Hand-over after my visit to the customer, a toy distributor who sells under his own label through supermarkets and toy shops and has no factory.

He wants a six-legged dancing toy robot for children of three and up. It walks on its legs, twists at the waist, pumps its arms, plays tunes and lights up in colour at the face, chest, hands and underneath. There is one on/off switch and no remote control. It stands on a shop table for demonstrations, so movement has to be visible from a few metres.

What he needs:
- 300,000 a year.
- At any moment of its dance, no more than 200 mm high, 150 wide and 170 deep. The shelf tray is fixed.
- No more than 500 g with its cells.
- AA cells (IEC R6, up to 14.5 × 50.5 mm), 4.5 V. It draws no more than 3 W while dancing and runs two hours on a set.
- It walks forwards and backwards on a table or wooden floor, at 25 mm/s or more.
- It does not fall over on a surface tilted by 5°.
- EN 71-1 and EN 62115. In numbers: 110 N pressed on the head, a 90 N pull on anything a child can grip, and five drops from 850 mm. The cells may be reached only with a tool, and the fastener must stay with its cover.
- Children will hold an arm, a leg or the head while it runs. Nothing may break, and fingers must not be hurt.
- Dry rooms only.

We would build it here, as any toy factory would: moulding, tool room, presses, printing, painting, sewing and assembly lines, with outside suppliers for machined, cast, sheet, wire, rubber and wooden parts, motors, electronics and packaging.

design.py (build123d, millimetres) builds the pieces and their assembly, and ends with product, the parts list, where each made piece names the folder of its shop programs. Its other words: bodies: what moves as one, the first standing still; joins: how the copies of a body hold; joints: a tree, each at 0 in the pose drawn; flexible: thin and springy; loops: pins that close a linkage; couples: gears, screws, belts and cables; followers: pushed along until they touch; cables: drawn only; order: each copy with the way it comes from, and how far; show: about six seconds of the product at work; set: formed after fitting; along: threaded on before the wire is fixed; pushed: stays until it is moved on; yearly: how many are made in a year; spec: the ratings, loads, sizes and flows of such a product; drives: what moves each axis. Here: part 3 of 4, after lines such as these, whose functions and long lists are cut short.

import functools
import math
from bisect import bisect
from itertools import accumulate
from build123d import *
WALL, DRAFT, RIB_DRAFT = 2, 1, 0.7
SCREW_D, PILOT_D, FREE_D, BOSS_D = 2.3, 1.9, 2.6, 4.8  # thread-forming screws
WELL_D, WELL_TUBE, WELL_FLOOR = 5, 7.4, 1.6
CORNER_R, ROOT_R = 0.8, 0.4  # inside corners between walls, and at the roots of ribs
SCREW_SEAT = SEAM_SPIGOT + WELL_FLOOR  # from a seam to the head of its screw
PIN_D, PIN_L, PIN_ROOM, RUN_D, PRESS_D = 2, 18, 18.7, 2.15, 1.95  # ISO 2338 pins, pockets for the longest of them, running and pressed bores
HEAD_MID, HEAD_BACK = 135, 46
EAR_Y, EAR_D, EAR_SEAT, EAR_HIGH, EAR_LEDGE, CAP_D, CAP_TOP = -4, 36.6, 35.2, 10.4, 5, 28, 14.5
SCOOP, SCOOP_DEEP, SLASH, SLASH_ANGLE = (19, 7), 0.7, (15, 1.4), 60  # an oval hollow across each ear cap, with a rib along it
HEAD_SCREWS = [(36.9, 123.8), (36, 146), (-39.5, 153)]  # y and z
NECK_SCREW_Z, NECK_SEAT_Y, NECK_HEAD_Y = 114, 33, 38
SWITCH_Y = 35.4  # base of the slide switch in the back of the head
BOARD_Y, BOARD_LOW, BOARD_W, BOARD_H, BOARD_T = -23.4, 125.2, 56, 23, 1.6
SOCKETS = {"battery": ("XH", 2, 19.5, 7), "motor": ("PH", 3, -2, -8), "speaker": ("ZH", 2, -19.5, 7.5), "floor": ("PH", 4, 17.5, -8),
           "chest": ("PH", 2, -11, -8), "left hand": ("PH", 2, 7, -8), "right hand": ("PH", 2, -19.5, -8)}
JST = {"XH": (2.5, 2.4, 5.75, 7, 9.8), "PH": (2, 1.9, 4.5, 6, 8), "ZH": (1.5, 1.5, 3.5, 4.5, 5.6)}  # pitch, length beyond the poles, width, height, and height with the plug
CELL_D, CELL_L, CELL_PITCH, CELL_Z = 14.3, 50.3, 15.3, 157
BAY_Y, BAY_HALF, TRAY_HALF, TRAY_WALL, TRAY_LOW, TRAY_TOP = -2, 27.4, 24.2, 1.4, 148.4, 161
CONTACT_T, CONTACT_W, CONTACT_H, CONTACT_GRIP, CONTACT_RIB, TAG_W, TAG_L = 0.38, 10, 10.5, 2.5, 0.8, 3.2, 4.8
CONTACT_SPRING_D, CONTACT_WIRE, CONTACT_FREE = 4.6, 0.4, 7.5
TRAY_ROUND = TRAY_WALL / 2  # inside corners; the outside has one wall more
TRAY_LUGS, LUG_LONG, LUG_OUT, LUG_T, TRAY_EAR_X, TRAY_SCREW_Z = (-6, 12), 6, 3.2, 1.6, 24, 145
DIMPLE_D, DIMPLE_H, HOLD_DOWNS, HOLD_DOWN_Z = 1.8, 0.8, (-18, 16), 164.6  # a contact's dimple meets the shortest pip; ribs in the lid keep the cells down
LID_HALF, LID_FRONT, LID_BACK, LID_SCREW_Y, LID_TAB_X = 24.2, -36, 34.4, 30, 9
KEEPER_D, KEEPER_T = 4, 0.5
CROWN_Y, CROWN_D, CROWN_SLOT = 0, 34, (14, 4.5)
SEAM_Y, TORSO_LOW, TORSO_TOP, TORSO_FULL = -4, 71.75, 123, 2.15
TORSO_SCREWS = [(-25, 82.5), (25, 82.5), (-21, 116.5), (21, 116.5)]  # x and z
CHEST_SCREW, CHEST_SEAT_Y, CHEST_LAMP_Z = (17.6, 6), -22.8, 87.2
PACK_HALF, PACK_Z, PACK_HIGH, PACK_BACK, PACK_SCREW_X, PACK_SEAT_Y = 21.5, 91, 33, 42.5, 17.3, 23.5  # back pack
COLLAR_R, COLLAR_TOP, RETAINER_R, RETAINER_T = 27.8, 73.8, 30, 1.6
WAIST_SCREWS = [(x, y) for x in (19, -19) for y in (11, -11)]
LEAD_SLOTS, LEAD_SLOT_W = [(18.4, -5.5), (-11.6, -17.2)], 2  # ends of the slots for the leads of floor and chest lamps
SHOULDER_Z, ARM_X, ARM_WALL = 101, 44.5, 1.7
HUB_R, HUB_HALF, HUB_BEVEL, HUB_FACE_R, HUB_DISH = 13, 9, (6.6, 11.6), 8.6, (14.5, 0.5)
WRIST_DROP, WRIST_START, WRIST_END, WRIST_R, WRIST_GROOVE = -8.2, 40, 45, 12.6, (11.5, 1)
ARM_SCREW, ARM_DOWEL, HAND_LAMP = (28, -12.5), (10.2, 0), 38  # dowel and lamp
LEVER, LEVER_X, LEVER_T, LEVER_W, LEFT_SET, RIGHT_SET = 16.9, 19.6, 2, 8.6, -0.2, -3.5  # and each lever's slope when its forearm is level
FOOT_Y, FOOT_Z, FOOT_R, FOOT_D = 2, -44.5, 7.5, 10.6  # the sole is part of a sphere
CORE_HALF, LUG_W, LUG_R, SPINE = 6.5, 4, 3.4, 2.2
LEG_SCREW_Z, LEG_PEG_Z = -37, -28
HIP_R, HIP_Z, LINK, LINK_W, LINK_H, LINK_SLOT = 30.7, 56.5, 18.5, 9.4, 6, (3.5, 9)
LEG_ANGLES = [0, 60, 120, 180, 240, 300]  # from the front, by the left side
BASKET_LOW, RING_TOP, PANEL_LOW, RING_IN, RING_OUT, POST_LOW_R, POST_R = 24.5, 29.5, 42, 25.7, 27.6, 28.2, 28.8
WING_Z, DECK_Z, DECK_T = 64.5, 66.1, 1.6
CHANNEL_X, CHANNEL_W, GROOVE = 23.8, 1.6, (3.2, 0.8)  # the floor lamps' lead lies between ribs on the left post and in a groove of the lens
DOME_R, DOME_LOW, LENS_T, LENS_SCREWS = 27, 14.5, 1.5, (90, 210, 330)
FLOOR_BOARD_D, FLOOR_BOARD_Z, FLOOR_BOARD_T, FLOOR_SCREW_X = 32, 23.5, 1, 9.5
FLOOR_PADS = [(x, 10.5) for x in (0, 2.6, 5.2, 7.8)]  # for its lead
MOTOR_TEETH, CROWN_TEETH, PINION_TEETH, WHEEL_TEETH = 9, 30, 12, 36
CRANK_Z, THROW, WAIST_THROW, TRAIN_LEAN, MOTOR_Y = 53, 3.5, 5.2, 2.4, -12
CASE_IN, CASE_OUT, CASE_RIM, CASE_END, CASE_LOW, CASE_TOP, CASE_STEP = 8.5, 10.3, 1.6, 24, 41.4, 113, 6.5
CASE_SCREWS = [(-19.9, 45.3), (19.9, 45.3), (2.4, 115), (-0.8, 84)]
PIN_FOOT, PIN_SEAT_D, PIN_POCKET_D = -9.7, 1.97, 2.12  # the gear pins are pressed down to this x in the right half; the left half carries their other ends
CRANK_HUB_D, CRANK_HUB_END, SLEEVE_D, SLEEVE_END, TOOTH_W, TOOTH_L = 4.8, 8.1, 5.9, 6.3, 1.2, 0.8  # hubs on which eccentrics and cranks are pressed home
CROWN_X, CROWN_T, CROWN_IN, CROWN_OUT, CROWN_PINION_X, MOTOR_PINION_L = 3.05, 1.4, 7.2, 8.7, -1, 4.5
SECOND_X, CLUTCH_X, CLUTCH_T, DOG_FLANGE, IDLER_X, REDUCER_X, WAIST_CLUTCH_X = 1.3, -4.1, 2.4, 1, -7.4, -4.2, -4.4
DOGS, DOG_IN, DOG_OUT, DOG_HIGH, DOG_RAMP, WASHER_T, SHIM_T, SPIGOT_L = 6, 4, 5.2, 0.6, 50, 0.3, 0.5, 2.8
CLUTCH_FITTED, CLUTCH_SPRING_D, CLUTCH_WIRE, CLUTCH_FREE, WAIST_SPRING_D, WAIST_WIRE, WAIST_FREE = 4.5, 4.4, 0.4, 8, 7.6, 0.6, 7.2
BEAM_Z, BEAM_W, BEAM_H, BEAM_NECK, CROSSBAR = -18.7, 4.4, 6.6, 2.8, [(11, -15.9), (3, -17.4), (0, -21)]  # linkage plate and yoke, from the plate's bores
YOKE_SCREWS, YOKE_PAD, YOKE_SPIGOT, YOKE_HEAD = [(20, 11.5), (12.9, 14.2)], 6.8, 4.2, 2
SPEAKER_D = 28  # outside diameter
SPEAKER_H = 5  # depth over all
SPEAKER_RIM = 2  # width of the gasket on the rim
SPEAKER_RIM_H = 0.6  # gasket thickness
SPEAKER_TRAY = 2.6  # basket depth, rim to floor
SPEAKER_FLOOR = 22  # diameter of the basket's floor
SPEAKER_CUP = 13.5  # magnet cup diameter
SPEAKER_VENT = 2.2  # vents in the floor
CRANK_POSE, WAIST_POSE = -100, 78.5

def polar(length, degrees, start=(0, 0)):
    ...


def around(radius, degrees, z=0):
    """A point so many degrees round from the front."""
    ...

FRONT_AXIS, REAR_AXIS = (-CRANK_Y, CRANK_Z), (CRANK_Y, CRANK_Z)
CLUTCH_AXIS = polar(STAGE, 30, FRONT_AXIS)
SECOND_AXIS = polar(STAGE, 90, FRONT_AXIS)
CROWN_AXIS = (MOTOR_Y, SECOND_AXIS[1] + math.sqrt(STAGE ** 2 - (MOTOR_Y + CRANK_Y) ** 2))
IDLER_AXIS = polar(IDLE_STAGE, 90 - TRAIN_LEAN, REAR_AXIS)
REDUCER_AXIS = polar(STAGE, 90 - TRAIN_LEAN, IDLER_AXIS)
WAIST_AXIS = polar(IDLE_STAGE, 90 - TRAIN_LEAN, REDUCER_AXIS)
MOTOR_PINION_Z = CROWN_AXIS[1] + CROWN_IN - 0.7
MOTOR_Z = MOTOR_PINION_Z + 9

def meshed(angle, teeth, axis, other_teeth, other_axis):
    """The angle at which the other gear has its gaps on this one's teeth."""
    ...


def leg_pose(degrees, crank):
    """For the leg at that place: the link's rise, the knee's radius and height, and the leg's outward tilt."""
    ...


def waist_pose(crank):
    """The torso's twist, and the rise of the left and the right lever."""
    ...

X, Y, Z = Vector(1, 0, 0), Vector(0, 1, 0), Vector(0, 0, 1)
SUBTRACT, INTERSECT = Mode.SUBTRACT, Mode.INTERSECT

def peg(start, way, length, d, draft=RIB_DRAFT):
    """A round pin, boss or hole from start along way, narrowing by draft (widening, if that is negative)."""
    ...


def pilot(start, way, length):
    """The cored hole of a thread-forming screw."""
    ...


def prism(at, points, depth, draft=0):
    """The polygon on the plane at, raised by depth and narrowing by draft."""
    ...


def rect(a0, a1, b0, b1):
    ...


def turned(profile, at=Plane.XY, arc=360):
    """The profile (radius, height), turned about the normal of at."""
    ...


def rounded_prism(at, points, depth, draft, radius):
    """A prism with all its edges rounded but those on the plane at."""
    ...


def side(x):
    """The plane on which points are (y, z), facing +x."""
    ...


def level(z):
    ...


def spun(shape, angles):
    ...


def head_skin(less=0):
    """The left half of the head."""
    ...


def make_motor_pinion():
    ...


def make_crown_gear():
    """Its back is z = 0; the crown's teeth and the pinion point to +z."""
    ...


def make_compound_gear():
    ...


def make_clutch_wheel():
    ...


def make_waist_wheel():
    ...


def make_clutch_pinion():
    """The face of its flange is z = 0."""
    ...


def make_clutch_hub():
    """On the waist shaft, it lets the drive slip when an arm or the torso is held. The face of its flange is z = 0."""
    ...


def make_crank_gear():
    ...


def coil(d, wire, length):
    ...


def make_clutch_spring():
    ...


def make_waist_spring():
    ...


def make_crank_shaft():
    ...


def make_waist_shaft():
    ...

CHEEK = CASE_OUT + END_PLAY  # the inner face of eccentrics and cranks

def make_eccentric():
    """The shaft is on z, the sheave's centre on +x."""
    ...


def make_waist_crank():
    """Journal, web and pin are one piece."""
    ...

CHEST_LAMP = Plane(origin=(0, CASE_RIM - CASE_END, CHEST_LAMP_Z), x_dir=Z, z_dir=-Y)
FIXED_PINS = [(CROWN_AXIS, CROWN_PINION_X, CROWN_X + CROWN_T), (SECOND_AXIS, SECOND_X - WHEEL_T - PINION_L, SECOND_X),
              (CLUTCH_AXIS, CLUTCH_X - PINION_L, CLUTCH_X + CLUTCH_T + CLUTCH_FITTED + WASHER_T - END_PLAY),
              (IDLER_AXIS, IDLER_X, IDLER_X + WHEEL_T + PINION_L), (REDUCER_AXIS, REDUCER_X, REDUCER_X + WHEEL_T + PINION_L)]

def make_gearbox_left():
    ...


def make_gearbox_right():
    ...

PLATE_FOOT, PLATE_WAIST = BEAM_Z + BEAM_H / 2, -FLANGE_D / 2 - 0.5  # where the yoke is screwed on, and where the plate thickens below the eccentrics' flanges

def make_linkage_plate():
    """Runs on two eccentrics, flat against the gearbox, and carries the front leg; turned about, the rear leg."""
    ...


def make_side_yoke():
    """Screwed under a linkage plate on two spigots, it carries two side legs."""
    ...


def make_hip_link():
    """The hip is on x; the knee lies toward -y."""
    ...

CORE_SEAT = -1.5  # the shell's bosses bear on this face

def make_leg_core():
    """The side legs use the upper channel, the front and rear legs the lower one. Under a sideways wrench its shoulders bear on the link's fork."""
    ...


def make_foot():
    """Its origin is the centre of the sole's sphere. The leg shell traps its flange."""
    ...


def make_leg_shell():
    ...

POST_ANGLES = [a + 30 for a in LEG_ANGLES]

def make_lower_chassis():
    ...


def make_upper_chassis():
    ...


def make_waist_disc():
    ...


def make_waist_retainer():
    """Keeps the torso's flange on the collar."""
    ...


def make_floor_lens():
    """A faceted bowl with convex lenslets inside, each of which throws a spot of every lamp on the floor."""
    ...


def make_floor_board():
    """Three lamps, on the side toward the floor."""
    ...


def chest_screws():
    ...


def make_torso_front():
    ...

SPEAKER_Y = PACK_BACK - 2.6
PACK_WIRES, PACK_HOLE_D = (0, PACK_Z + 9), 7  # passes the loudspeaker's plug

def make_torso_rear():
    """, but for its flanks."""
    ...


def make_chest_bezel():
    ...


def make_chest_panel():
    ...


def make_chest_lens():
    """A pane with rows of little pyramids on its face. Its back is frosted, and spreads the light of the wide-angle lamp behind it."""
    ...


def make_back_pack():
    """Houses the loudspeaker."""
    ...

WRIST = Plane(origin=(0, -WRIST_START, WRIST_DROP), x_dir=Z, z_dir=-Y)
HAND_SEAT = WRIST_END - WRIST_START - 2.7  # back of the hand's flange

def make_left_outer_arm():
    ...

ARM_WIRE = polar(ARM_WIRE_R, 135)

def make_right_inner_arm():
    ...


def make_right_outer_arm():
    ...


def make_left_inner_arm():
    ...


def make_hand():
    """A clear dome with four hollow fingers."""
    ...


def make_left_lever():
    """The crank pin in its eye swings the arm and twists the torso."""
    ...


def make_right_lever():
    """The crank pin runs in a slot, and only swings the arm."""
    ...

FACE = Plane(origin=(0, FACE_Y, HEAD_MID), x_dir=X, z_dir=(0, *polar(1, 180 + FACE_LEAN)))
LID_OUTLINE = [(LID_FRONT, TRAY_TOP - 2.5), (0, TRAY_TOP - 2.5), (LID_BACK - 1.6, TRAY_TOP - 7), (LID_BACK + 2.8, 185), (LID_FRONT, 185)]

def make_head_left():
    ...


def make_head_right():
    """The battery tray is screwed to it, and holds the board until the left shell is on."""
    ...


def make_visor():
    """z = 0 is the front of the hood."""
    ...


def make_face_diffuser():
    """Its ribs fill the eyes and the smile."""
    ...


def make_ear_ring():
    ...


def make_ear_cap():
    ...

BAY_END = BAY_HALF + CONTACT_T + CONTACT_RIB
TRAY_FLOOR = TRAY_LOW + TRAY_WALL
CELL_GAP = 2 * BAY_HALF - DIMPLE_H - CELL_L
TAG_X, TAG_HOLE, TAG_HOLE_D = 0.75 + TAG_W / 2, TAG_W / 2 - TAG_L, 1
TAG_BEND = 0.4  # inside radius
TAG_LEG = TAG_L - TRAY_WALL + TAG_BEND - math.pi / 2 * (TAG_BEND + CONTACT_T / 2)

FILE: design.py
def make_battery_tray():
    """Takes three IEC R6 cells. Its origin is under the middle of the bay."""
    end, deep = BAY_END + TRAY_WALL, TRAY_TOP - TRAY_FLOOR
    with BuildPart() as tray:
        add(rounded_prism(level(TRAY_TOP), rect(-TRAY_HALF, TRAY_HALF, -end - 0.1, end + 0.1), TRAY_LOW - TRAY_TOP, RIB_DRAFT, TRAY_ROUND + TRAY_WALL))
        add([prism(level(TRAY_TOP), rect(-TRAY_HALF - LUG_OUT, TRAY_HALF + LUG_OUT, y - BAY_Y - LUG_LONG / 2, y - BAY_Y + LUG_LONG / 2), -LUG_T) for y in TRAY_LUGS])
        add(peg((0, LID_SCREW_Y - BAY_Y, TRAY_TOP), -Z, 8.5, BOSS_D + 1))
        add(prism(level(TRAY_FLOOR + TRAY_ROUND), rect(-TRAY_EAR_X - 0.05, TRAY_WALL + 0.05 - TRAY_EAR_X, -3.5, 3.5), TRAY_SCREW_Z - 2.2 - TRAY_FLOOR - TRAY_ROUND, 0.55))  # forked ear for its screw
        add([peg((-TRAY_HALF - 1, 0, TRAY_SCREW_Z), X, 4, FREE_D, 0), prism(level(TRAY_SCREW_Z), rect(-TRAY_HALF - 1, 3 - TRAY_HALF, -FREE_D / 2, FREE_D / 2), -4)], mode=SUBTRACT)
        for y in (BOARD_Y + 0.15, BOARD_Y - BOARD_T - 1.35):  # rails for the board's top edge
            add(prism(level(TRAY_LOW), rect(-9, 9, y - BAY_Y, y - BAY_Y + 1.2), -1.3, 10))
        add(rounded_prism(level(TRAY_TOP), rect(TRAY_WALL - TRAY_HALF, TRAY_HALF - TRAY_WALL, -BAY_END - 0.1, BAY_END + 0.1), -deep, RIB_DRAFT, TRAY_ROUND), mode=SUBTRACT)
        add([pilot((0, LID_SCREW_Y - BAY_Y, TRAY_TOP), -Z, 7.4), peg((0, LID_SCREW_Y - BAY_Y, TRAY_TOP), -Z, KEEPER_T + 0.2, KEEPER_D + 0.2, 0)], mode=SUBTRACT)
        add([prism(level(TRAY_FLOOR), rect(x - 0.6, x + 0.6, -20, 20), 4.5, RIB_DRAFT) for x in (-CELL_PITCH / 2, CELL_PITCH / 2)])
        fillet([e for e in tray.edges().filter_by(Axis.Y) if abs(e.center().Z - TRAY_FLOOR) < 0.01 and abs(e.center().X) < CELL_PITCH], ROOT_R)
        # Each contact stands between ribs behind it and a lip at each edge.
        ribs = [rect(x - 0.6, x + 0.6, -BAY_END - 0.5, -BAY_HALF - CONTACT_T) for x in (-CELL_PITCH, 0, CELL_PITCH)]
        for left, right in ((-CELL_PITCH, 0), (CELL_PITCH, CELL_PITCH)):
            for edge, hand in ((left - CONTACT_W / 2, -1), (right + CONTACT_W / 2, 1)):
                ribs.append([(edge + hand * u, y) for u, y in ((0.1, -BAY_END - 0.5), (1.3, -BAY_END - 0.5), (1.3, 1 - BAY_HALF), (-0.9, 1 - BAY_HALF), (-0.9, -BAY_HALF - 0.03), (0.1, -BAY_HALF - 0.03))])
        for points in ribs:
            add(spun(prism(level(TRAY_FLOOR), points, CONTACT_GRIP) + prism(level(TRAY_FLOOR + CONTACT_GRIP), points, CONTACT_H - CONTACT_GRIP, RIB_DRAFT), (0, 180)))
        for x in (TAG_X - CELL_PITCH, TAG_X + CELL_PITCH):
            add(spun(prism(level(TRAY_LOW - 1), rect(x - TAG_W / 2 - 0.15, x + TAG_W / 2 + 0.15, -BAY_HALF - 0.8, -BAY_HALF + TAG_BEND), TRAY_WALL + TRAY_ROUND + 1), (0, 180)), mode=SUBTRACT)
    return tray.part


def contact_outline(link):
    """The flat of a contact; its foot is y = 0 and the first cell's middle x = 0."""
    far = CONTACT_W / 2 + (CELL_PITCH if link else 0)
    with BuildSketch() as flat:
        Polygon(*rect(-CONTACT_W / 2, far, 0, CONTACT_H), align=None)
        fillet(flat.vertices(), 0.8)
        with Locations((TAG_X, 0)):
            RectangleRounded(TAG_W, 2 * TAG_L, 0.8)
        if not link:
            with Locations((TAG_X, TAG_HOLE)):
                Circle(TAG_HOLE_D / 2, mode=SUBTRACT)
    return flat.sketch


def contact_dimples(link):
    """One on each cell's axis: it meets a plus pip, or centres a spring."""
    return [(x, CELL_Z - TRAY_FLOOR) for x in ((0, CELL_PITCH) if link else (0,))]


def contact_blank(link):
    with BuildPart() as blank:
        extrude(contact_outline(link), CONTACT_T)
        for z, mode in ((0, Mode.ADD), (CONTACT_T, SUBTRACT)):
            add([peg((*at, z), -Z, DIMPLE_H, DIMPLE_D + 2 * DIMPLE_H, 45) for at in contact_dimples(link)], mode=mode)
    return blank.part


def set_contact(link):
    """Once it is in its slot, the tag is folded under the tray's floor."""
    blank, start = contact_blank(link), TAG_BEND - TRAY_WALL
    hinge = Axis((0, start, -TAG_BEND), X)
    leg = blank & prism(level(-1), rect(0, CONTACT_W, -TAG_L - 1, TAG_LEG - TAG_L), 2)
    with BuildPart() as contact:
        add(blank & prism(level(-2), rect(-CONTACT_W, 3 * CONTACT_W, start, CONTACT_H + 1), 3))
        revolve(contact.faces().sort_by(Axis.Y)[0], hinge, 90)
        add(leg.translate(Y * (start + TAG_L - TAG_LEG)).rotate(hinge, 90))
    return contact.part


def make_link_contact():
    return set_contact(True)


def make_end_contact():
    return set_contact(False)


def make_contact_spring():
    return coil(CONTACT_SPRING_D, CONTACT_WIRE, CELL_GAP)


def make_battery_lid():
    with BuildPart() as lid:
        add(head_skin())
        add(prism(side(-1), LID_OUTLINE, LID_HALF + 1), mode=INTERSECT)
        add(peg((0, CROWN_Y, TRAY_TOP), Z, 30, CROWN_D, 0) & head_skin().translate(Z * 0.5))
        well = peg((0, LID_SCREW_Y, TRAY_TOP), Z, 16, WELL_TUBE - 0.2, -RIB_DRAFT)
        foot = prism(level(TRAY_TOP), rect(LID_TAB_X - 3, LID_TAB_X + 3, BAY_Y - BAY_END - TRAY_WALL, BAY_Y - BAY_END), 10, -RIB_DRAFT)
        ribs = [prism(level(HOLD_DOWN_Z), rect(-1, CELL_PITCH + 5, y - 0.55, y + 0.55), 14, -RIB_DRAFT) for y in HOLD_DOWNS]
        add(head_skin(WALL).cut(well, foot, *ribs), mode=SUBTRACT)
        add(prism(side(LID_TAB_X - 3), [(LID_FRONT - 2.2, 160.1), (LID_FRONT + 1.6, 160.3), (LID_FRONT + 1.6, 164), (LID_FRONT - 0.1, 163.4), (LID_FRONT - 0.1, 161.6), (LID_FRONT - 2.2, 161.3)], 6))  # tab
        add(prism(level(TRAY_TOP + 0.2), rect(LID_TAB_X + 4, LID_HALF + 1, LID_FRONT - 1, BAY_Y + BAY_END + TRAY_WALL + 0.4), -8), mode=SUBTRACT)
        mirror(about=Plane.YZ)
        add([peg((0, LID_SCREW_Y, TRAY_TOP + WELL_FLOOR), Z, 16, WELL_D - 0.2, -RIB_DRAFT), peg((0, LID_SCREW_Y, TRAY_TOP - 1), Z, 4, FREE_D, 0)], mode=SUBTRACT)
        with BuildSketch(level(176.6)):
            with Locations((0, CROWN_Y + 1)):
                SlotOverall(*CROWN_SLOT, rotation=90)
        extrude(amount=3, mode=SUBTRACT)
    return lid.part


def make_main_board():
    """Melody chip, motor bridge and face lamps. Its top side looks at the face."""
    with BuildPart() as board:
        Box(BOARD_W, BOARD_H, BOARD_T, align=(Align.CENTER, Align.CENTER, Align.MIN))
    return board.part


# ---------------------------------------------------------------- bought parts
def tapping_screw(length):
    with BuildPart() as screw:
        add(turned([(0, -length), (0.25, -length), (SCREW_D / 2, 1.84 - length), (SCREW_D / 2, 0), (2.2, 0), (2.2, 1.1), (1.45, 1.9), (0, 1.9)]))
        with BuildSketch(level(1.9)):
            Rectangle(2.2, 0.5)
            Rectangle(0.5, 2.2)
        extrude(amount=-1.1, mode=SUBTRACT)
    return screw.part


def dowel_pin(length):
    with BuildPart() as pin:
        Cylinder(PIN_D / 2, length, align=(Align.CENTER, Align.CENTER, Align.MIN))
        chamfer(pin.edges().filter_by(GeomType.CIRCLE), 0.2)
    return pin.part


def flat_ring(bore, d, thick):
    with BuildPart() as ring:
        Cylinder(d / 2, thick, align=(Align.CENTER, Align.CENTER, Align.MIN))
        Hole(bore / 2)
    return ring.part


def make_washer():
    return flat_ring(2.2, 5, WASHER_T)


def make_shim():
    return flat_ring(6, 12, SHIM_T)


def make_cell():
    with BuildPart() as cell:
        add(turned([(0, 0), (CELL_D / 2 - 0.4, 0), (CELL_D / 2, 0.5), (CELL_D / 2, 48.6), (CELL_D / 2 - 0.4, 49.1), (2.55, 49.1), (2.55, CELL_L), (0, CELL_L)]))
    return cell.part


def lamp_leads():
    return [prism(level(-1), rect(hand * 1.02, hand * 1.52, -0.25, 0.25), -3.5) for hand in (1, -1)]


def make_lamp():
    """A 3 mm LED with cropped leads; the front of its flange is z = 0."""
    with BuildPart() as lamp:
        add(turned([(0, -1), (1.9, -1), (1.9, 0), (1.5, 0), (1.5, 2.7), (0, 2.7)]))
        with Locations((0, 0, 2.7)):
            Sphere(1.49)
        add(lamp_leads())
    return lamp.part


def make_chest_lamp():
    """A 4.8 mm straw-hat LED; the front of its flange is z = 0."""
    with BuildPart() as lamp:
        add(turned([(0, -1), (2.9, -1), (2.9, 0), (2.4, 0), (2.4, 3.4), (0, 3.4)]))
        fillet(lamp.edges().group_by(Axis.Z)[-1], 2.2)
        add(prism(level(-1), rect(-4, -2.45, -4, 4), 1), mode=SUBTRACT)  # the cathode's flat
        add(lamp_leads())
    return lamp.part


MOTOR_TAG = (6.6, -9.8, -22.5)  # the tip of a terminal


def make_motor():
    """130 size, 38 over all: the can's front is z = 0, and the shaft points to +z."""
    with BuildPart() as motor:
        with BuildSketch():
            Circle(20.1 / 2)
            Rectangle(21, 15.1, mode=INTERSECT)
        extrude(amount=-25)
        fillet(motor.faces().sort_by(Axis.Z)[-1].edges(), 0.9)
        add([peg((0, 0, 0), Z, 1.7, 6.15, 0), peg((0, 0, -25), -Z, 2.3, 10, 0), peg((0, 0, -25), -Z, 3, 2, 0)])
        add(prism(level(-25), rect(-5, 5, 3.55, 6), -3), mode=SUBTRACT)
        add(peg((0, 0, -2.6), Z, 5, 2.04, 0), mode=SUBTRACT)
        add(prism(level(-25), rect(-4.25, 4.25, -8.95, -7), 4.9))  # brush holder
        x, y, z = MOTOR_TAG
        add([prism(level(z - 1), [(hand * 4, -8.8), (hand * x, y), (hand * (x + 0.1), y + 0.3), (hand * 4, -8.5)], 2) for hand in (1, -1)])
    return motor.part


def make_motor_shaft():
    with BuildPart() as shaft:
        add(peg((0, 0, -2.5), Z, 12.5, 2, 0))
        chamfer(shaft.edges().group_by(Axis.Z)[-1], 0.2)
    return shaft.part


def make_speaker_basket():
    a, b, g = SPEAKER_D / 2 - SPEAKER_RIM - 0.8, SPEAKER_FLOOR / 2, -SPEAKER_RIM_H
    with BuildPart() as basket:
        with BuildSketch(Plane.XZ):  # 0.5 mm sheet, pressed to a tray with a flat rim
            with BuildLine():
                Polyline((0, -SPEAKER_TRAY), (b, -SPEAKER_TRAY), (a, g), (SPEAKER_D / 2, g), (SPEAKER_D / 2, g - 0.5), (a + 0.5, g - 0.5), (b + 0.4, -SPEAKER_TRAY - 0.5), (0, -SPEAKER_TRAY - 0.5), close=True)
            make_face()
        revolve(axis=Axis.Z)
        with PolarLocations((SPEAKER_CUP + SPEAKER_FLOOR) / 4, 6):
            Cylinder(SPEAKER_VENT / 2, 100, mode=Mode.SUBTRACT)
        with Locations((0, 0, -SPEAKER_H)):
            Cylinder(SPEAKER_CUP / 2, SPEAKER_H - SPEAKER_TRAY, align=(Align.CENTER, Align.CENTER, Align.MIN))  # the magnet in its cup
        fillet(basket.edges().group_by(Axis.Z)[0], 0.5)
    return basket.part


def make_speaker_cone():
    a, g, c = SPEAKER_D / 2 - SPEAKER_RIM, -SPEAKER_RIM_H, SPEAKER_CUP * 0.36
    roll, low = 0.07 * SPEAKER_D, -SPEAKER_TRAY + 0.6
    with BuildPart() as cone:
        with BuildSketch(Plane.XZ):  # rim, roll, cone and dome: one curve drawn twice, 0.25 mm apart
            with BuildLine():
                for up in (0, 0.25):
                    Line((a - 0.02, g + up), (a - 0.8, g + up))
                    ThreePointArc((a - 0.8, g + up), (a - 0.8 - roll / 2, g + up + 0.1 * roll), (a - 0.8 - roll, g + up))
                    Line((a - 0.8 - roll, g + up), (c, low + up))
                    ThreePointArc((c, low + up), (c / 2, low + up + 0.19 * c), (0, low + up + 0.25 * c))
                Line((a - 0.02, g), (a - 0.02, g + 0.25))
                Line((0, low + 0.25 * c), (0, low + 0.25 * c + 0.25))
            make_face()
        revolve(axis=Axis.Z)
    return cone.part


def make_speaker_gasket():
    with BuildPart() as gasket:
        Cylinder(SPEAKER_D / 2, SPEAKER_RIM_H, align=(Align.CENTER, Align.CENTER, Align.MAX))
        Cylinder(SPEAKER_D / 2 - SPEAKER_RIM, SPEAKER_RIM_H, align=(Align.CENTER, Align.CENTER, Align.MAX), mode=Mode.SUBTRACT)
    return gasket.part


def make_speaker_terminals():
    wide = (SPEAKER_FLOOR - SPEAKER_CUP) / 2 - 0.6
    with BuildPart() as terminals:
        with Locations((0, -(SPEAKER_FLOOR + SPEAKER_CUP) / 4, -SPEAKER_TRAY - 0.5)):
            Box(SPEAKER_CUP * 0.38, wide, 0.6, align=(Align.CENTER, Align.CENTER, Align.MAX))
        with Locations((-SPEAKER_CUP * 0.1, -(SPEAKER_FLOOR + SPEAKER_CUP) / 4, -SPEAKER_TRAY - 1.1), (SPEAKER_CUP * 0.1, -(SPEAKER_FLOOR + SPEAKER_CUP) / 4, -SPEAKER_TRAY - 1.1)):
            Cylinder(min(wide, SPEAKER_CUP * 0.2) * 0.4, 0.2, align=(Align.CENTER, Align.CENTER, Align.MAX))  # solder
    return terminals.part


def make_keeper():
    """Grips the lid screw's thread under the lid, so that the screw cannot be lost."""
    with BuildPart() as keeper:
        Cylinder(KEEPER_D / 2, KEEPER_T, align=(Align.CENTER, Align.CENTER, Align.MAX))
        Hole(SCREW_D / 2 - 0.04)
    return keeper.part


def make_socket(series, poles):
    """Upright; the board is z = 0, and the slot takes the plug's key."""
    pitch, ends, wide, high, top = JST[series]
    with BuildPart() as header:
        Box(poles * pitch + ends, wide, high, align=(Align.CENTER, Align.CENTER, Align.MIN))
        add(make_plug(series, poles, 0), mode=SUBTRACT)
    return header.part


def make_plug(series, poles, grip=0.04):
    """As it sits in its socket, which it spreads by grip."""
    pitch, ends, wide, high, top = JST[series]
    long = poles * pitch + ends - 0.1
    with BuildPart() as plug:
        add(prism(level(1.8), rect(0.45 - long / 2, long / 2 - 0.45, 0.5 - (wide + grip) / 2, (wide + grip) / 2 - 0.5), top - 1.8))
        add(prism(level(2.6), rect(-0.6, 0.6, 0, wide / 2), top - 2.6))
        add(prism(level(top - 0.9), rect(-long / 2, long / 2, -wide / 2, wide / 2), 0.9))
    return plug.part


def make_switch():
    with BuildPart() as switch:
        Box(12.7, 6.9, 8, align=(Align.CENTER, Align.CENTER, Align.MIN))
        with Locations((0, 0, 8)):
            Box(8.2, 3.2, 2, mode=SUBTRACT)
        with Locations((-4.7, 0, -1.6), (0, 0, -1.6), (4.7, 0, -1.6)):
            Box(1.2, 0.4, 3.2)
    return switch.part


def make_switch_lever():
    with BuildPart() as lever:
        with Locations((-2, 0, 7.05)):
            Box(4, 3, 4.95, align=(Align.CENTER, Align.CENTER, Align.MIN))
    return lever.part


# ---------------------------------------------------------------- places
def facing(origin, way, x=None):
    """A place whose z points that way."""
    return Location(Plane(origin=origin, z_dir=way, x_dir=x))


def on_axis(axis, x, angle=0, hand=1):
    return facing((x, *axis), X * hand, (0, *polar(1, angle)))


def spot(place, *point):
    return (place * Pos(*point)).position


def heading(place, way):
    return spot(place, *way) - place.position

TWIST, LEFT_RISE, RIGHT_RISE = waist_pose(WAIST_POSE)
UPPER = Rot(0, 0, TWIST)
LEFT_SHOULDER, RIGHT_SHOULDER = (UPPER * Pos(0, SEAM_Y, SHOULDER_Z) * Rot(turn, 0, 0) for turn in (LEFT_RISE - LEFT_SET, RIGHT_RISE - RIGHT_SET))
ARMS = [LEFT_SHOULDER * Pos(ARM_X, 0, 0), RIGHT_SHOULDER * Pos(-ARM_X, 0, 0)]
EARS = [UPPER * facing((hand * EAR_SEAT, EAR_Y, HEAD_MID), X * hand, Y * hand) for hand in (1, -1)]
BAY_ENDS = [UPPER * Pos(0, BAY_Y, 0) * Rot(0, 0, a) * facing((0, -BAY_HALF, TRAY_FLOOR), -Y, X) for a in (0, 180)]
# The minus end of each cell: which end of the bay, and how far across it
CELL_FEET = [BAY_ENDS[end] * Pos(x, CELL_Z - TRAY_FLOOR, 0) * Rot(180, 0, 0) for end, x in ((0, -CELL_PITCH), (1, 0), (0, CELL_PITCH))]
MAIN_BOARD = UPPER * facing((0, BOARD_Y, BOARD_LOW + BOARD_H / 2), -Y, X)
PLUGS = {name: MAIN_BOARD * Pos(x, y, 0) * Rot(180, 0, 0) for name, (series, poles, x, y) in SOCKETS.items()}
LAMP_PLUGS = [PLUGS[name] for name in ("chest", "left hand", "right hand")]
FLOOR_BOARD = facing((0, 0, FLOOR_BOARD_Z + FLOOR_BOARD_T), -Z, Y)
SWITCH = UPPER * facing((0, SWITCH_Y, HEAD_MID), Y, X)
SPEAKER = UPPER * facing((0, SPEAKER_Y, PACK_Z), Y, X)
LAMPS = [arm * facing((0, -HAND_LAMP, WRIST_DROP), -Y, Z) for arm in ARMS]
MOTOR = facing((0, MOTOR_Y, MOTOR_Z), -Z, Y)
PLATES = [Pos(0, *polar(THROW, CRANK_POSE + a, (0, CRANK_Z))) * Rot(0, 0, a) for a in (0, 180)]
POSES = [leg_pose(a, CRANK_POSE) for a in LEG_ANGLES]
LINKS = [Rot(0, 0, a) * Pos(0, -HIP_R, HIP_Z) * Rot(-rise, 0, 0) for a, (rise, knee, tilt) in zip(LEG_ANGLES, POSES)]
LEGS = [Rot(0, 0, a) * Pos(0, -knee[0], knee[1]) * Rot(-tilt, 0, 0) for a, (rise, knee, tilt) in zip(LEG_ANGLES, POSES)]
# Each gear is turned so that its teeth lie in its mate's gaps.
CLUTCH_TURN = meshed(CRANK_POSE, WHEEL_TEETH, FRONT_AXIS, PINION_TEETH, CLUTCH_AXIS)
SECOND_TURN = meshed(CLUTCH_TURN, WHEEL_TEETH, CLUTCH_AXIS, PINION_TEETH, SECOND_AXIS)
CROWN_TURN = meshed(SECOND_TURN, WHEEL_TEETH, SECOND_AXIS, PINION_TEETH, CROWN_AXIS)
MOTOR_TURN = (180 - (CROWN_TURN - 90) * CROWN_TEETH) / MOTOR_TEETH
IDLER_TURN = meshed(CRANK_POSE, WHEEL_TEETH, REAR_AXIS, WHEEL_TEETH, IDLER_AXIS) + 2 * 360 / WHEEL_TEETH
REDUCER_TURN = meshed(IDLER_TURN, PINION_TEETH, IDLER_AXIS, WHEEL_TEETH, REDUCER_AXIS)
LEG_CLUTCH, WAIST_CLUTCH = on_axis(CLUTCH_AXIS, CLUTCH_X, CLUTCH_TURN), on_axis(WAIST_AXIS, WAIST_CLUTCH_X, WAIST_POSE)
# Screws, by what they hold: the face under each head, looking out
SCREWS = {
    "Gearbox screw": (8, [facing((SCREW_SEAT, *at), X) for at in CASE_SCREWS]),
    "Yoke screw": (10, [plate * facing((*at, PLATE_FOOT - BEAM_H + YOKE_HEAD), -Z) for plate in PLATES for at in YOKE_SCREWS]),
    "Chassis screw": (10, [Pos(around(POST_R, a, DECK_Z + DECK_T)) for a in POST_ANGLES]),
    "Leg screw": (8, [leg * facing((0, CORE_SEAT + SPINE, LEG_SCREW_Z), Y) for leg in LEGS]),
    "Lens screw": (8, [facing(around(POST_LOW_R, a, BASKET_LOW - LENS_T), -Z) for a in LENS_SCREWS]),
    "Board screw": (6, [Pos(0, y, FLOOR_BOARD_Z + FLOOR_BOARD_T) for y in (-FLOOR_SCREW_X, FLOOR_SCREW_X)]),
    "Waist screw": (8, [Pos(*at, COLLAR_TOP + RETAINER_T) for at in WAIST_SCREWS]),
    "Arm screw": (8, [arm * facing((-hand * SCREW_SEAT, -ARM_SCREW[0], ARM_SCREW[1]), -X * hand) for arm, hand in zip(ARMS, (1, -1))]),
    "Shoulder screw": (10, [arm * facing((-hand * (HUB_HALF + WELL_FLOOR), 0, 0), -X * hand) for arm, hand in zip(ARMS, (1, -1))]),
    "Chest screw": (6, [UPPER * facing((x, CHEST_SEAT_Y, z), Y) for x, z in chest_screws()]),
    "Pack screw": (8, [UPPER * facing((x, PACK_SEAT_Y, PACK_Z), -Y) for x in (-PACK_SCREW_X, PACK_SCREW_X)]),
    "Torso screw": (8, [UPPER * facing((x, SEAM_Y + SCREW_SEAT, z), Y) for x, z in TORSO_SCREWS]),
    "Ear screw": (8, [ear * facing((0, 0, -1.6), -Z) for ear in EARS]),
    "Tray screw": (8, [UPPER * facing((TRAY_WALL - TRAY_EAR_X, BAY_Y, TRAY_SCREW_Z), X)]),
    "Head screw": (8, [UPPER * facing((-SCREW_SEAT, *at), -X) for at in HEAD_SCREWS]),
    "Neck screw": (12, [UPPER * facing((0, NECK_HEAD_Y, NECK_SCREW_Z), Y)]),
    "Lid screw": (8, [UPPER * Pos(0, LID_SCREW_Y, TRAY_TOP + WELL_FLOOR)]),
}


def placed(piece, places):
    return [place * piece for place in places]


def screws(name):
    length, places = SCREWS[name]
    return placed(tapping_screw(length), places)


if __name__ == "__main__":
    pin, compound_gear = dowel_pin(PIN_L), make_compound_gear()
    across = facing((-PIN_L / 2, 0, 0), X)
    assembly = Compound(children=[
        Pos() * make_lower_chassis(),  # Lower chassis-1
        Pos() * make_upper_chassis(),  # Upper chassis-1
        Pos() * make_floor_lens(),  # Floor lens-1
        FLOOR_BOARD * make_floor_board(),  # Floor lamp board-1
        Pos() * make_waist_disc(),  # Waist disc-1
        Pos(0, 0, COLLAR_TOP) * make_waist_retainer(),  # Waist retainer-1
        Pos() * make_gearbox_left(),  # Gearbox left-1
        Pos() * make_gearbox_right(),  # Gearbox right-1
        MOTOR * make_motor(),  # Motor-1
        MOTOR * make_motor_shaft(),  # Motor shaft-1
        Pos(0, MOTOR_Y, MOTOR_PINION_Z) * Rot(0, 0, MOTOR_TURN) * make_motor_pinion(),  # Motor pinion-1
        on_axis(CROWN_AXIS, CROWN_X + CROWN_T, CROWN_TURN, -1) * make_crown_gear(),  # Crown gear-1
        on_axis(SECOND_AXIS, SECOND_X, SECOND_TURN, -1) * compound_gear,  # Compound gear-1
        on_axis(IDLER_AXIS, IDLER_X, IDLER_TURN) * compound_gear,  # Compound gear-2
        on_axis(REDUCER_AXIS, REDUCER_X, REDUCER_TURN) * compound_gear,  # Compound gear-3
        LEG_CLUTCH * make_clutch_pinion(),  # Clutch pinion-1
        LEG_CLUTCH * make_clutch_wheel(),  # Clutch wheel-1
        LEG_CLUTCH * Pos(0, 0, CLUTCH_T) * make_clutch_spring(),  # Clutch spring-1
        LEG_CLUTCH * Pos(0, 0, CLUTCH_T + CLUTCH_FITTED) * make_washer(),  # Clutch washer-1
        WAIST_CLUTCH * make_clutch_hub(),  # Clutch hub-1
        WAIST_CLUTCH * make_waist_wheel(),  # Waist clutch wheel-1
        WAIST_CLUTCH * Pos(0, 0, CLUTCH_T) * make_waist_spring(),  # Waist clutch spring-1
        WAIST_CLUTCH * Pos(0, 0, CLUTCH_T + CLUTCH_FITTED) * make_shim(),  # Waist clutch shim-1
        *placed(pin, [on_axis(axis, PIN_FOOT) for axis, *_ in FIXED_PINS]),  # Gear pin
        *placed(make_crank_shaft(), [on_axis(axis, 0, CRANK_POSE + 30) for axis in (FRONT_AXIS, REAR_AXIS)]),  # Crank shaft
        on_axis(WAIST_AXIS, 0, WAIST_POSE + 30) * make_waist_shaft(),  # Waist shaft-1
        *placed(make_crank_gear(), [on_axis(axis, -CRANK_HUB_END, CRANK_POSE) for axis in (FRONT_AXIS, REAR_AXIS)]),  # Crank gear
        *placed(make_eccentric(), [on_axis(axis, hand * CHEEK, CRANK_POSE + a, hand) for axis in (FRONT_AXIS, REAR_AXIS) for hand, a in ((1, 0), (-1, 180))]),  # Eccentric
        *placed(make_waist_crank(), [on_axis(WAIST_AXIS, hand * CHEEK, WAIST_POSE + a, hand) for hand, a in ((1, 0), (-1, 180))]),  # Waist crank
        *placed(make_linkage_plate(), PLATES),  # Linkage plate
        *placed(make_side_yoke(), PLATES),  # Side yoke
        *placed(make_hip_link(), LINKS),  # Hip link
        *placed(pin, [link * across for link in LINKS]),  # Hip pin
        *placed(pin, [leg * across for leg in LEGS]),  # Knee pin
        *placed(make_leg_core(), LEGS),  # Leg core
        *placed(make_leg_shell(), LEGS),  # Leg shell
        *placed(make_foot(), [leg * Pos(0, FOOT_Y, FOOT_Z) for leg in LEGS]),  # Foot
        UPPER * make_torso_front(),  # Torso front-1
        UPPER * make_torso_rear(),  # Torso rear-1
        UPPER * make_chest_bezel(),  # Chest bezel-1
        UPPER * make_chest_panel(),  # Chest panel-1
        UPPER * make_chest_lens(),  # Chest lens-1
        UPPER * make_back_pack(),  # Back pack-1
        SPEAKER * make_speaker_basket(),  # Speaker basket-1
        SPEAKER * make_speaker_cone(),  # Speaker cone-1
        SPEAKER * make_speaker_gasket(),  # Speaker gasket-1
        SPEAKER * make_speaker_terminals(),  # Speaker terminals-1
        Location(CHEST_LAMP) * make_chest_lamp(),  # Chest lamp-1
        *placed(make_lamp(), LAMPS),  # Hand lamp
        LEFT_SHOULDER * make_left_lever(),  # Left shoulder lever-1
        RIGHT_SHOULDER * make_right_lever(),  # Right shoulder lever-1
        ARMS[0] * make_left_outer_arm(),  # Left outer arm-1
        ARMS[0] * make_left_inner_arm(),  # Left inner arm-1
        ARMS[1] * make_right_outer_arm(),  # Right outer arm-1
        ARMS[1] * make_right_inner_arm(),  # Right inner arm-1
        *placed(make_hand(), [arm * Location(WRIST.offset(HAND_SEAT + 0.05)) for arm in ARMS]),  # Hand
        UPPER * make_head_left(),  # Head left-1
        UPPER * make_head_right(),  # Head right-1
        UPPER * Location(FACE) * make_visor(),  # Visor-1
        UPPER * Location(FACE) * make_face_diffuser(),  # Face diffuser-1
        *placed(make_ear_ring(), EARS),  # Ear ring
        *placed(make_ear_cap(), [ear * Rot(0, 0, hand * SLASH_ANGLE) for ear, hand in zip(EARS, (1, -1))]),  # Ear cap
        UPPER * Pos(0, BAY_Y, 0) * make_battery_tray(),  # Battery tray-1
        UPPER * make_battery_lid(),  # Battery lid-1
        UPPER * Pos(0, LID_SCREW_Y, TRAY_TOP - 0.2) * make_keeper(),  # Lid screw keeper-1
        *placed(make_link_contact(), [end * Pos(-CELL_PITCH, 0, 0) for end in BAY_ENDS]),  # Link contact
        *placed(make_end_contact(), [end * Pos(CELL_PITCH, 0, 0) for end in BAY_ENDS]),  # End contact
        *placed(make_contact_spring(), CELL_FEET),  # Contact spring
        *placed(make_cell(), [foot * Pos(0, 0, CELL_GAP) for foot in CELL_FEET]),  # Cell
        MAIN_BOARD * make_main_board(),  # Main board-1
        *placed(make_socket("PH", 2), LAMP_PLUGS),  # Socket
        *placed(make_plug("PH", 2), LAMP_PLUGS),  # Plug
        PLUGS["battery"] * make_socket(*SOCKETS["battery"][:2]),  # Battery socket-1
        PLUGS["battery"] * make_plug(*SOCKETS["battery"][:2]),  # Battery plug-1
        PLUGS["motor"] * make_socket(*SOCKETS["motor"][:2]),  # Motor socket-1
        PLUGS["motor"] * make_plug(*SOCKETS["motor"][:2]),  # Motor plug-1
        PLUGS["speaker"] * make_socket(*SOCKETS["speaker"][:2]),  # Speaker socket-1
        PLUGS["speaker"] * make_plug(*SOCKETS["speaker"][:2]),  # Speaker plug-1
        PLUGS["floor"] * make_socket(*SOCKETS["floor"][:2]),  # Floor lead socket-1
        PLUGS["floor"] * make_plug(*SOCKETS["floor"][:2]),  # Floor lead plug-1
        SWITCH * make_switch(),  # Switch-1
        SWITCH * make_switch_lever(),  # Switch lever-1
        *screws("Gearbox screw"),  # Gearbox screw
        *screws("Yoke screw"),  # Yoke screw
        *screws("Chassis screw"),  # Chassis screw
        *screws("Leg screw"),  # Leg screw
        *screws("Lens screw"),  # Lens screw
        *screws("Board screw"),  # Board screw
        *screws("Waist screw"),  # Waist screw
        *screws("Arm screw"),  # Arm screw
        *screws("Shoulder screw"),  # Shoulder screw
        *screws("Chest screw"),  # Chest screw
        *screws("Pack screw"),  # Pack screw
        *screws("Torso screw"),  # Torso screw
        *screws("Ear screw"),  # Ear screw
        *screws("Tray screw"),  # Tray screw
        *screws("Head screw"),  # Head screw
        *screws("Neck screw"),  # Neck screw
        *screws("Lid screw"),  # Lid screw
    ])


# ---------------------------------------------------------------- wiring
RED, DARK, YELLOW, GREEN, BLUE = (f"{colour} plastic" for colour in ("red", "black", "yellow", "green", "blue"))
POWER_WIRE, LAMP_WIRE = 1, 0.7  # 26 and 30 AWG
FRAMES = {"chassis": Pos(), "torso": UPPER, "left arm": ARMS[0], "right arm": ARMS[1]}


def wire(finish, d, *points):
    """Points are (body, place on it) and, where the way matters, a heading; the others head from the point before to the next."""
    places = [spot(FRAMES[body], *at) for body, at, *_ in points]
    through = []
    for k, (body, at, *way) in enumerate(points):
        along = heading(FRAMES[body], way[0]) if way else (places[k] - places[k - 1]).normalized() + (places[k + 1] - places[k]).normalized()
        through.append([body, places[k], along.normalized()])
    return {"d": d, "finish": finish, "through": through}


def pole(name, k):
    """Where a lead leaves its plug."""
    series, poles, x, y = SOCKETS[name]
    pitch, *_, top = JST[series]
    return Vector(x + (k - (poles - 1) / 2) * pitch, BOARD_Y + top, BOARD_LOW + BOARD_H / 2 + y)


def on(body, *places, shift=(0, 0, 0)):
    return [(body, Vector(place) + Vector(shift)) for place in places]


def supply_leads():
    minus, plus = (Vector(hand * (CELL_PITCH + TAG_X), BAY_Y - hand * (BAY_HALF - TAG_BEND - 0.4), TRAY_LOW - CONTACT_T) for hand in (1, -1))
    common, closed = (Vector(x, SWITCH_Y - 3, HEAD_MID) for x in (0, 4.7))
    return [wire(DARK, POWER_WIRE, ("torso", minus, (0.4, -0.5, -0.8)), *on("torso", (25.5, -31, 138.5), (30.8, -25, 136.5), (31, -14, 137.5), (27, -5.5, 142)), ("torso", pole("battery", 1), -Y)),
            wire(RED, POWER_WIRE, ("torso", plus, (0, -0.5, -0.8)), *on("torso", (-13, 18, 139.5), (-4, 22, 136)), ("torso", common, Y)),
            wire(RED, POWER_WIRE, ("torso", closed, -Y), *on("torso", (10, 14, 137), (17, -2, 142)), ("torso", pole("battery", 0), -Y))]


def motor_leads():
    """Their loops take up the twist of the waist."""
    front_tag, rear_tag = (spot(MOTOR, hand * MOTOR_TAG[0], *MOTOR_TAG[1:]) for hand in (-1, 1))
    return [wire(RED, POWER_WIRE, ("torso", pole("motor", 0), Y), *on("torso", (-6, -9.5, 127.5), (-11.5, -9.5, 124)), ("chassis", (-13.3, -14.5, 118)), ("chassis", front_tag, (0.45, -0.3, -0.3))),
            wire(DARK, POWER_WIRE, ("torso", pole("motor", 2), Y), *on("torso", (-1.5, -7, 129), (-9, -5, 127.5), (-13.4, -7, 122)), ("chassis", (-13.2, -8, 117.5)), ("chassis", rear_tag, (0.8, 0.4, -0.3)))]


def speaker_lead(k, finish):
    """Down in front of the neck deck, and back under it."""
    x, up = 2 * k - 1, (0, 0, 0.8 * k)
    return wire(finish, LAMP_WIRE, ("torso", pole("speaker", k), Y), *on("torso", (-18, -10.5, 139), (-15.8, -8.5, 123), shift=(0.4 * x, 0, 0)),
                *on("torso", (-15.4, -2, 116.5), (-15.2, 14, 113.5), (-11, 25.4, 110), (-3.5, 27.6, 104.3), shift=up),
                ("torso", (x, 32.4, PACK_WIRES[1]), Y), ("torso", (1.35 * x, SPEAKER_Y - 3.9, PACK_Z + 8.9), Y))


def chest_lead(k, finish):
    """Down the right side of the gearbox, and in through its window."""
    x, y = LEAD_SLOTS[1]
    z, apart = CHEST_LAMP_Z + 1.27 * (1 - 2 * k), (-0.8 * k, 0, 0)
    return wire(finish, LAMP_WIRE, ("torso", pole("chest", k), Y), *on("torso", (-13, -11.5, 127), (-14.5, -13, 121.5), shift=(0, 0.9 * k, 0)),
                *on("chassis", (x - 1.6, y + 2.5, 112), (x - 0.6, y, 98), (x - 0.4, y, z + 3.5), shift=apart), ("chassis", (-CASE_IN, y, z), X), ("chassis", (-0.25, CHEST_LAMP.origin.Y + 4.2, z), X))


def hand_lead(hand, k, finish):
    """Through the shoulder lever's cup, the hub and the elbow."""
    name, body = ("left hand", "left arm") if hand > 0 else ("right hand", "right arm")
    apart = 0.4 * (1 - 2 * k)
    down = (hand * 15, -6.6, 119)
    inward = [(hand * x, y, z) for x, y, z in ((-22, *ARM_WIRE), (-HUB_HALF, *ARM_WIRE))]
    return wire(finish, LAMP_WIRE, ("torso", pole(name, k), Y), *on("torso", (down[0] * 0.5 + pole(name, 0).X * 0.5, -8, 126.5), down, (hand * 15.7, -6, 108), shift=(0, 2 * apart, 0)),
                *[(body, Vector(at) + Vector(0, apart, apart) * 0.7, X * hand) for at in inward],
                *on(body, (-hand * 2.5, -4.6, 0), (0, -7.5, -6), (0, -15, -11.4), (0, -21.5, -9.6), (0, -28, -7.1), shift=(apart, 0, 0)),
                (body, (0, 4.4 - HAND_LAMP, WRIST_DROP + 1.27 * (1 - 2 * k)), (0, -1, -0.5 * k)))


def floor_lead(k, finish):
    """A loop for the twist of the waist; then down the left side of the gearbox, through the slots, between the ribs on the left post and along the groove in the lens."""
    across, along = 0.75 * (k // 2 - 0.5), 0.75 * (k % 2 - 0.5)
    apart, flat = Vector(along, across, 0), Vector(0, 0.75 * (k - 1.5), 0)
    x, y = LEAD_SLOTS[0]
    channel, groove = CHANNEL_X + 0.8, BASKET_LOW + LENS_T - GROOVE[1] / 2
    return wire(finish, LAMP_WIRE, ("torso", pole("floor", k), Y), ("torso", pole("floor", k) + Vector(-0.5, 3.5, -2.5)), *on("torso", (14.5, -11, 121.5), shift=apart),
                *on("chassis", (12.8, -11.5, 112), (12.6, -11, 96), (14, -7.5, 83), shift=apart),
                *[("chassis", Vector(*at) + apart, -Z) for at in ((x - 0.4, y, COLLAR_TOP + RETAINER_T + 0.5), (x - 0.4, y, WING_Z), (channel + 0.4, 0, HIP_Z - 3), (channel - 0.2, 0, RING_TOP))],
                *[("chassis", Vector(at, 0, groove) + flat, -X) for at in (CHANNEL_X - 2.2, FLOOR_BOARD_D / 2 + 1)], ("chassis", spot(FLOOR_BOARD, *FLOOR_PADS[k], 0), (-0.8, 0.3, -0.3)))


# Rail: 4.5 V from three AA cells, through the slide switch, a MOSFET against reversed cells and a 1.1 A resettable fuse; 0.6 A when it dances, 1 A while the clutch slips.
# Motor: a bridge of four MOSFETs (4 A), on the motor lead. Loudspeaker: a MOSFET and 10 ohm. Face, floor and hand lamps: a MOSFET for each colour.
# Every lamp has its series resistor; the chest lamp cycles its colours by itself. There is no brake, encoder or sensor; the slide switch cuts everything.
# A bead of glue relieves each soldered end, and two hold the floor lamps' lead between its ribs; they are not drawn
CABLES = [*supply_leads(), *motor_leads(),
          *[lead(k, finish) for lead in (speaker_lead, chest_lead) for k, finish in enumerate((YELLOW, DARK))],
          *[hand_lead(hand, k, finish) for hand in (1, -1) for k, finish in enumerate((YELLOW, BLUE))],
          *[floor_lead(k, finish) for k, finish in enumerate((YELLOW, RED, GREEN, BLUE))]]


# ---------------------------------------------------------------- the product
ORANGE, BLACK, GREY, WHITE, NATURAL = "#f86f14 plastic", "#161616 plastic", "#6d6c70 plastic", "#f2f2f2 plastic", "#eeeadc plastic"
POM, NYLON = "acetal (POM)", "PA6"
MADE = {
    "Lower chassis": ("ABS", BLACK), "Upper chassis": ("ABS", BLACK), "Floor lens": ("PS", "clear"), "Waist disc": ("ABS", ORANGE), "Waist retainer": (POM, NATURAL),
    "Gearbox left": ("ABS", BLACK), "Gearbox right": ("ABS", BLACK), "Motor pinion": (POM, NATURAL), "Crown gear": (NYLON, NATURAL), "Compound gear": (POM, NATURAL),
    "Clutch pinion": (POM, NATURAL), "Clutch hub": (POM, NATURAL), "Clutch wheel": (NYLON, NATURAL), "Crank gear": (NYLON, NATURAL), "Clutch spring": ("spring steel", "steel"),
    "Waist clutch wheel": (NYLON, NATURAL), "Waist clutch spring": ("spring steel", "steel"), "Waist shaft": ("bolt steel 23MnB4", "nickel"),
    "Crank shaft": ("bolt steel 23MnB4", "nickel"), "Eccentric": (POM, NATURAL), "Waist crank": ("PA6-GF30", BLACK), "Linkage plate": ("PA6-GF30", BLACK), "Side yoke": ("PA6-GF30", BLACK),
    "Hip link": (POM, BLACK), "Leg core": (POM, BLACK), "Leg shell": ("ABS", ORANGE), "Foot": ("TPE", "black rubber"),
    "Torso front": ("ABS", ORANGE), "Torso rear": ("ABS", ORANGE), "Chest bezel": ("ABS", "#b9bbbe plastic"), "Chest panel": ("ABS", BLACK), "Chest lens": ("PS", "#8fb8ee plastic"), "Back pack": ("ABS", WHITE),
    "Left shoulder lever": (POM, NATURAL), "Right shoulder lever": (POM, NATURAL), "Left outer arm": ("ABS", GREY), "Left inner arm": ("ABS", GREY), "Right outer arm": ("ABS", GREY), "Right inner arm": ("ABS", GREY),
    "Hand": ("PC", "#62b6ea plastic"), "Head left": ("ABS", ORANGE), "Head right": ("ABS", ORANGE), "Visor": ("ABS", BLACK), "Face diffuser": ("PS", "#5ed863 plastic"),
    "Ear ring": ("ABS", WHITE), "Ear cap": ("ABS", ORANGE), "Battery tray": ("ABS", ORANGE), "Battery lid": ("ABS", ORANGE),
    "Link contact": ("steel DC01", "nickel"), "End contact": ("steel DC01", "nickel"), "Contact spring": ("spring steel", "nickel"), "Main board": ("FR4", "green"), "Floor lamp board": ("FR4", "white"),
}
MOTOR_NAME, SWITCH_NAME = "small brushed DC motor 130, 4.5 V, 11000 rpm, knurled shaft", "slide switch SPDT, 2 A, 12.7 x 6.9, 4 mm travel, lever 4"
SPEAKER_NAME, SPEAKER_PARTS = "small loudspeaker 28 x 5, 8 ohm, 0.5 W", [f"Speaker {part}-1" for part in ("basket", "cone", "gasket", "terminals")]
RATIO, CELL_GRAMS, JST_AMPS = WHEEL_TEETH / PINION_TEETH, 23, {"XH": 3, "PH": 2, "ZH": 1}
SIX = range(1, 7)


def copies(name, *numbers):
    return [f"{name}-{n}" for n in numbers or range(1, len(SCREWS[name][1]) + 1)]


def ones(*names):
    return [f"{name}-1" for name in names]


def hinge(name, on, moves, at, axis=X, **more):
    return {"name": name, "type": "hinge", "on": on, "moves": moves, "at": at, "axis": axis, **more}


def travel(values, drawn):
    return [math.floor(2 * (min(values) - drawn) - 0.2) / 2, math.ceil(2 * (max(values) - drawn) + 0.2) / 2]


def leg_joints(n):
    stride, (rise, knee, tilt) = [leg_pose(LEG_ANGLES[n - 1], crank) for crank in range(0, 360, 2)], POSES[n - 1]
    axis = heading(LINKS[n - 1], -X)
    return [hinge(f"hip {n}", "chassis", f"link {n}", LINKS[n - 1].position, axis, range=travel([p[0] for p in stride], rise)),
            hinge(f"knee {n}", f"link {n}", f"leg {n}", LEGS[n - 1].position, axis, range=travel([p[2] - p[0] for p in stride], tilt - rise))]


def put(names, way=None, far=30, **more):
    return {"put": [names] if isinstance(names, str) else names, **({"from": way, "travel": far} if way else {}), **more}


def driven(name, *numbers):
    """Screws, each from where its head looks."""
    return [put(copy, heading(SCREWS[name][1][int(copy.rpartition("-")[2]) - 1], Z), SCREWS[name][0] + 2) for copy in copies(name, *numbers)]


def connector(part, series, poles, *_):
    pitch, ends, wide, high, top = JST[series]
    return {"bought": f"JST {series} {part}, {poles} poles, {pitch} mm pitch, {JST_AMPS[series]} A", "material": "PA6", "finish": WHITE, "grams": round((poles * pitch + ends) * wide * high / 1200, 2)}


def group(name, *steps):
    return {"group": name, "steps": list(steps)}


KEYED = {"Battery": "battery", "Motor": "motor", "Speaker": "speaker", "Floor lead": "floor"}
HEADERS, HOUSINGS = ([*copies(part.title(), 1, 2, 3), *[f"{name} {part}-1" for name in KEYED]] for part in ("socket", "plug"))
CHEST = [*ones("Torso front", "Chest bezel", "Chest panel", "Chest lens"), *copies("Chest screw")]
LEFTWARD, REARWARD = heading(UPPER, X), heading(UPPER, Y)

product = {
    "name": "Six-legged dancing toy robot",
    "yearly": 300000,
    "pieces": {
        **{name: {"folder": name.lower().replace(" ", "_"), "material": material, "finish": finish, **({"set": True} if name.endswith("contact") else {})} for name, (material, finish) in MADE.items()},
        **{name: {"bought": f"TAPPING {SCREW_D}x{length}"} for name, (length, places) in SCREWS.items()},
        **{name: {"bought": f"ISO2338 {PIN_D}x{PIN_L}"} for name in ("Gear pin", "Hip pin", "Knee pin")},
        "Clutch washer": {"bought": "ISO7089 M2"},
        "Waist clutch shim": {"bought": f"shim ring 6 x 12 x {SHIM_T}, steel, DIN 988", "material": "steel", "finish": "steel", "grams": 0.33},
        "Lid screw keeper": {"bought": f"nylon retaining washer for a {SCREW_D} screw, {KEEPER_D} x {KEEPER_T}", "material": NYLON, "finish": NATURAL, "grams": 0.01},
        "Cell": {"bought": "CELL AA", "grams": CELL_GRAMS},
        "Motor": {"bought": MOTOR_NAME, "material": "steel", "finish": "zinc steel", "grams": 16.6},
        "Motor shaft": {"bought": MOTOR_NAME, "material": "steel", "finish": "steel", "grams": 0.3},
        "Speaker basket": {"bought": SPEAKER_NAME, "material": "zinc steel", "finish": "zinc steel", "grams": 5.2},
        "Speaker cone": {"bought": SPEAKER_NAME, "material": "paper or polyester film", "finish": "black", "grams": 0.16, "flexible": True},
        "Speaker gasket": {"bought": SPEAKER_NAME, "material": "grey board", "finish": "grey", "grams": 0.08},
        "Speaker terminals": {"bought": SPEAKER_NAME, "material": "epoxy board with solder pads", "finish": "green", "grams": 0.03},
        "Switch": {"bought": SWITCH_NAME, "material": "zinc steel", "finish": "zinc steel", "grams": 1.5},
        "Switch lever": {"bought": SWITCH_NAME, "material": "pom", "finish": "black plastic", "grams": 0.3},
        "Socket": connector("board connector", *SOCKETS["chest"]),
        "Plug": connector("plug", *SOCKETS["chest"]),
        **{f"{name} {part}": connector(kind, *SOCKETS[lead]) for name, lead in KEYED.items() for part, kind in (("socket", "board connector"), ("plug", "plug"))},
        "Chest lamp": {"bought": "LED 4.8 mm straw hat, 120 degrees, colour cycling, 3 V 20 mA", "material": "epoxy", "finish": "clear", "grams": 0.2},
        "Hand lamp": {"bought": "LED 3 mm, blue, 3 V 20 mA", "material": "epoxy", "finish": "clear", "grams": 0.15},
    },
    "bodies": {
        "chassis": ones("Lower chassis", "Upper chassis", "Gearbox left", "Gearbox right", "Motor", "Chest lamp"),
        "rotor": ones("Motor shaft", "Motor pinion"),
        "crown": ones("Crown gear"),
        "second gear": ones("Compound gear"),
        "clutch": ones("Clutch pinion", "Clutch wheel", "Clutch spring", "Clutch washer"),
        "front crank": [*ones("Crank shaft", "Crank gear"), *copies("Eccentric", 1, 2)],
        "rear crank": ["Crank shaft-2", "Crank gear-2", *copies("Eccentric", 3, 4)],
        "idler": ["Compound gear-2"],
        "reducer": ["Compound gear-3"],
        "waist crank": [*ones("Waist shaft", "Clutch hub", "Waist clutch wheel", "Waist clutch spring", "Waist clutch shim"), *copies("Waist crank", 1, 2)],
        **{f"plate {n}": [f"Linkage plate-{n}", f"Side yoke-{n}", *copies("Yoke screw", 2 * n - 1, 2 * n)] for n in (1, 2)},
        **{f"link {n}": [f"Hip link-{n}"] for n in SIX},
        **{f"leg {n}": [f"{name}-{n}" for name in ("Leg core", "Leg shell", "Foot", "Knee pin", "Leg screw")] for n in SIX},
        "torso": [*ones("Torso front", "Torso rear", "Chest bezel", "Chest panel", "Chest lens", "Back pack", "Head left", "Head right", "Visor", "Face diffuser",
                        "Battery tray", "Battery lid", "Lid screw keeper", "Main board", "Switch"), *SPEAKER_PARTS, *HEADERS, *HOUSINGS,
                  *[f"{name}-{n}" for name in ("Ear ring", "Ear cap", "Link contact", "End contact") for n in (1, 2)], *copies("Contact spring", 1, 2, 3), *copies("Cell", 1, 2, 3),
                  *[copy for name in ("Chest", "Pack", "Torso", "Ear", "Tray", "Head", "Neck", "Lid") for copy in copies(f"{name} screw")]],
        **{f"{hand.lower()} arm": [*ones(f"{hand} outer arm", f"{hand} inner arm", f"{hand} shoulder lever"), *[f"{name}-{n}" for name in ("Hand", "Hand lamp", "Arm screw", "Shoulder screw")]]
           for n, hand in ((1, "Left"), (2, "Right"))},
        "switch lever": ones("Switch lever"),
    },
    "joins": [
        ["Motor pinion-1", "Motor shaft-1", "press"],
        *[[pin, "Gearbox right-1", "press"] for pin in copies("Gear pin", 1, 2, 3, 4, 5)],
        *[[f"Eccentric-{n}", f"Crank shaft-{(n + 1) // 2}", "press"] for n in (1, 2, 3, 4)],
        *[[f"Waist crank-{n}", "Waist shaft-1", "press"] for n in (1, 2)],
        *[[f"Foot-{n}", f"Leg core-{n}", "snap"] for n in SIX],
        ["Lid screw keeper-1", "Lid screw-1", "press"],
        *[[header, "Main board-1", "solder"] for header in HEADERS],
        *[[housing, header, "press"] for housing, header in zip(HOUSINGS, HEADERS)],  # they hold by a friction latch and can be pulled
        *[[f"{name}-{n}", "Battery tray-1", "stake"] for name in ("Link contact", "End contact") for n in (1, 2)],
        *[[f"Contact spring-{n}", contact, "solder"] for n, contact in ((1, "Link contact-1"), (2, "Link contact-2"), (3, "End contact-1"))],
    ],
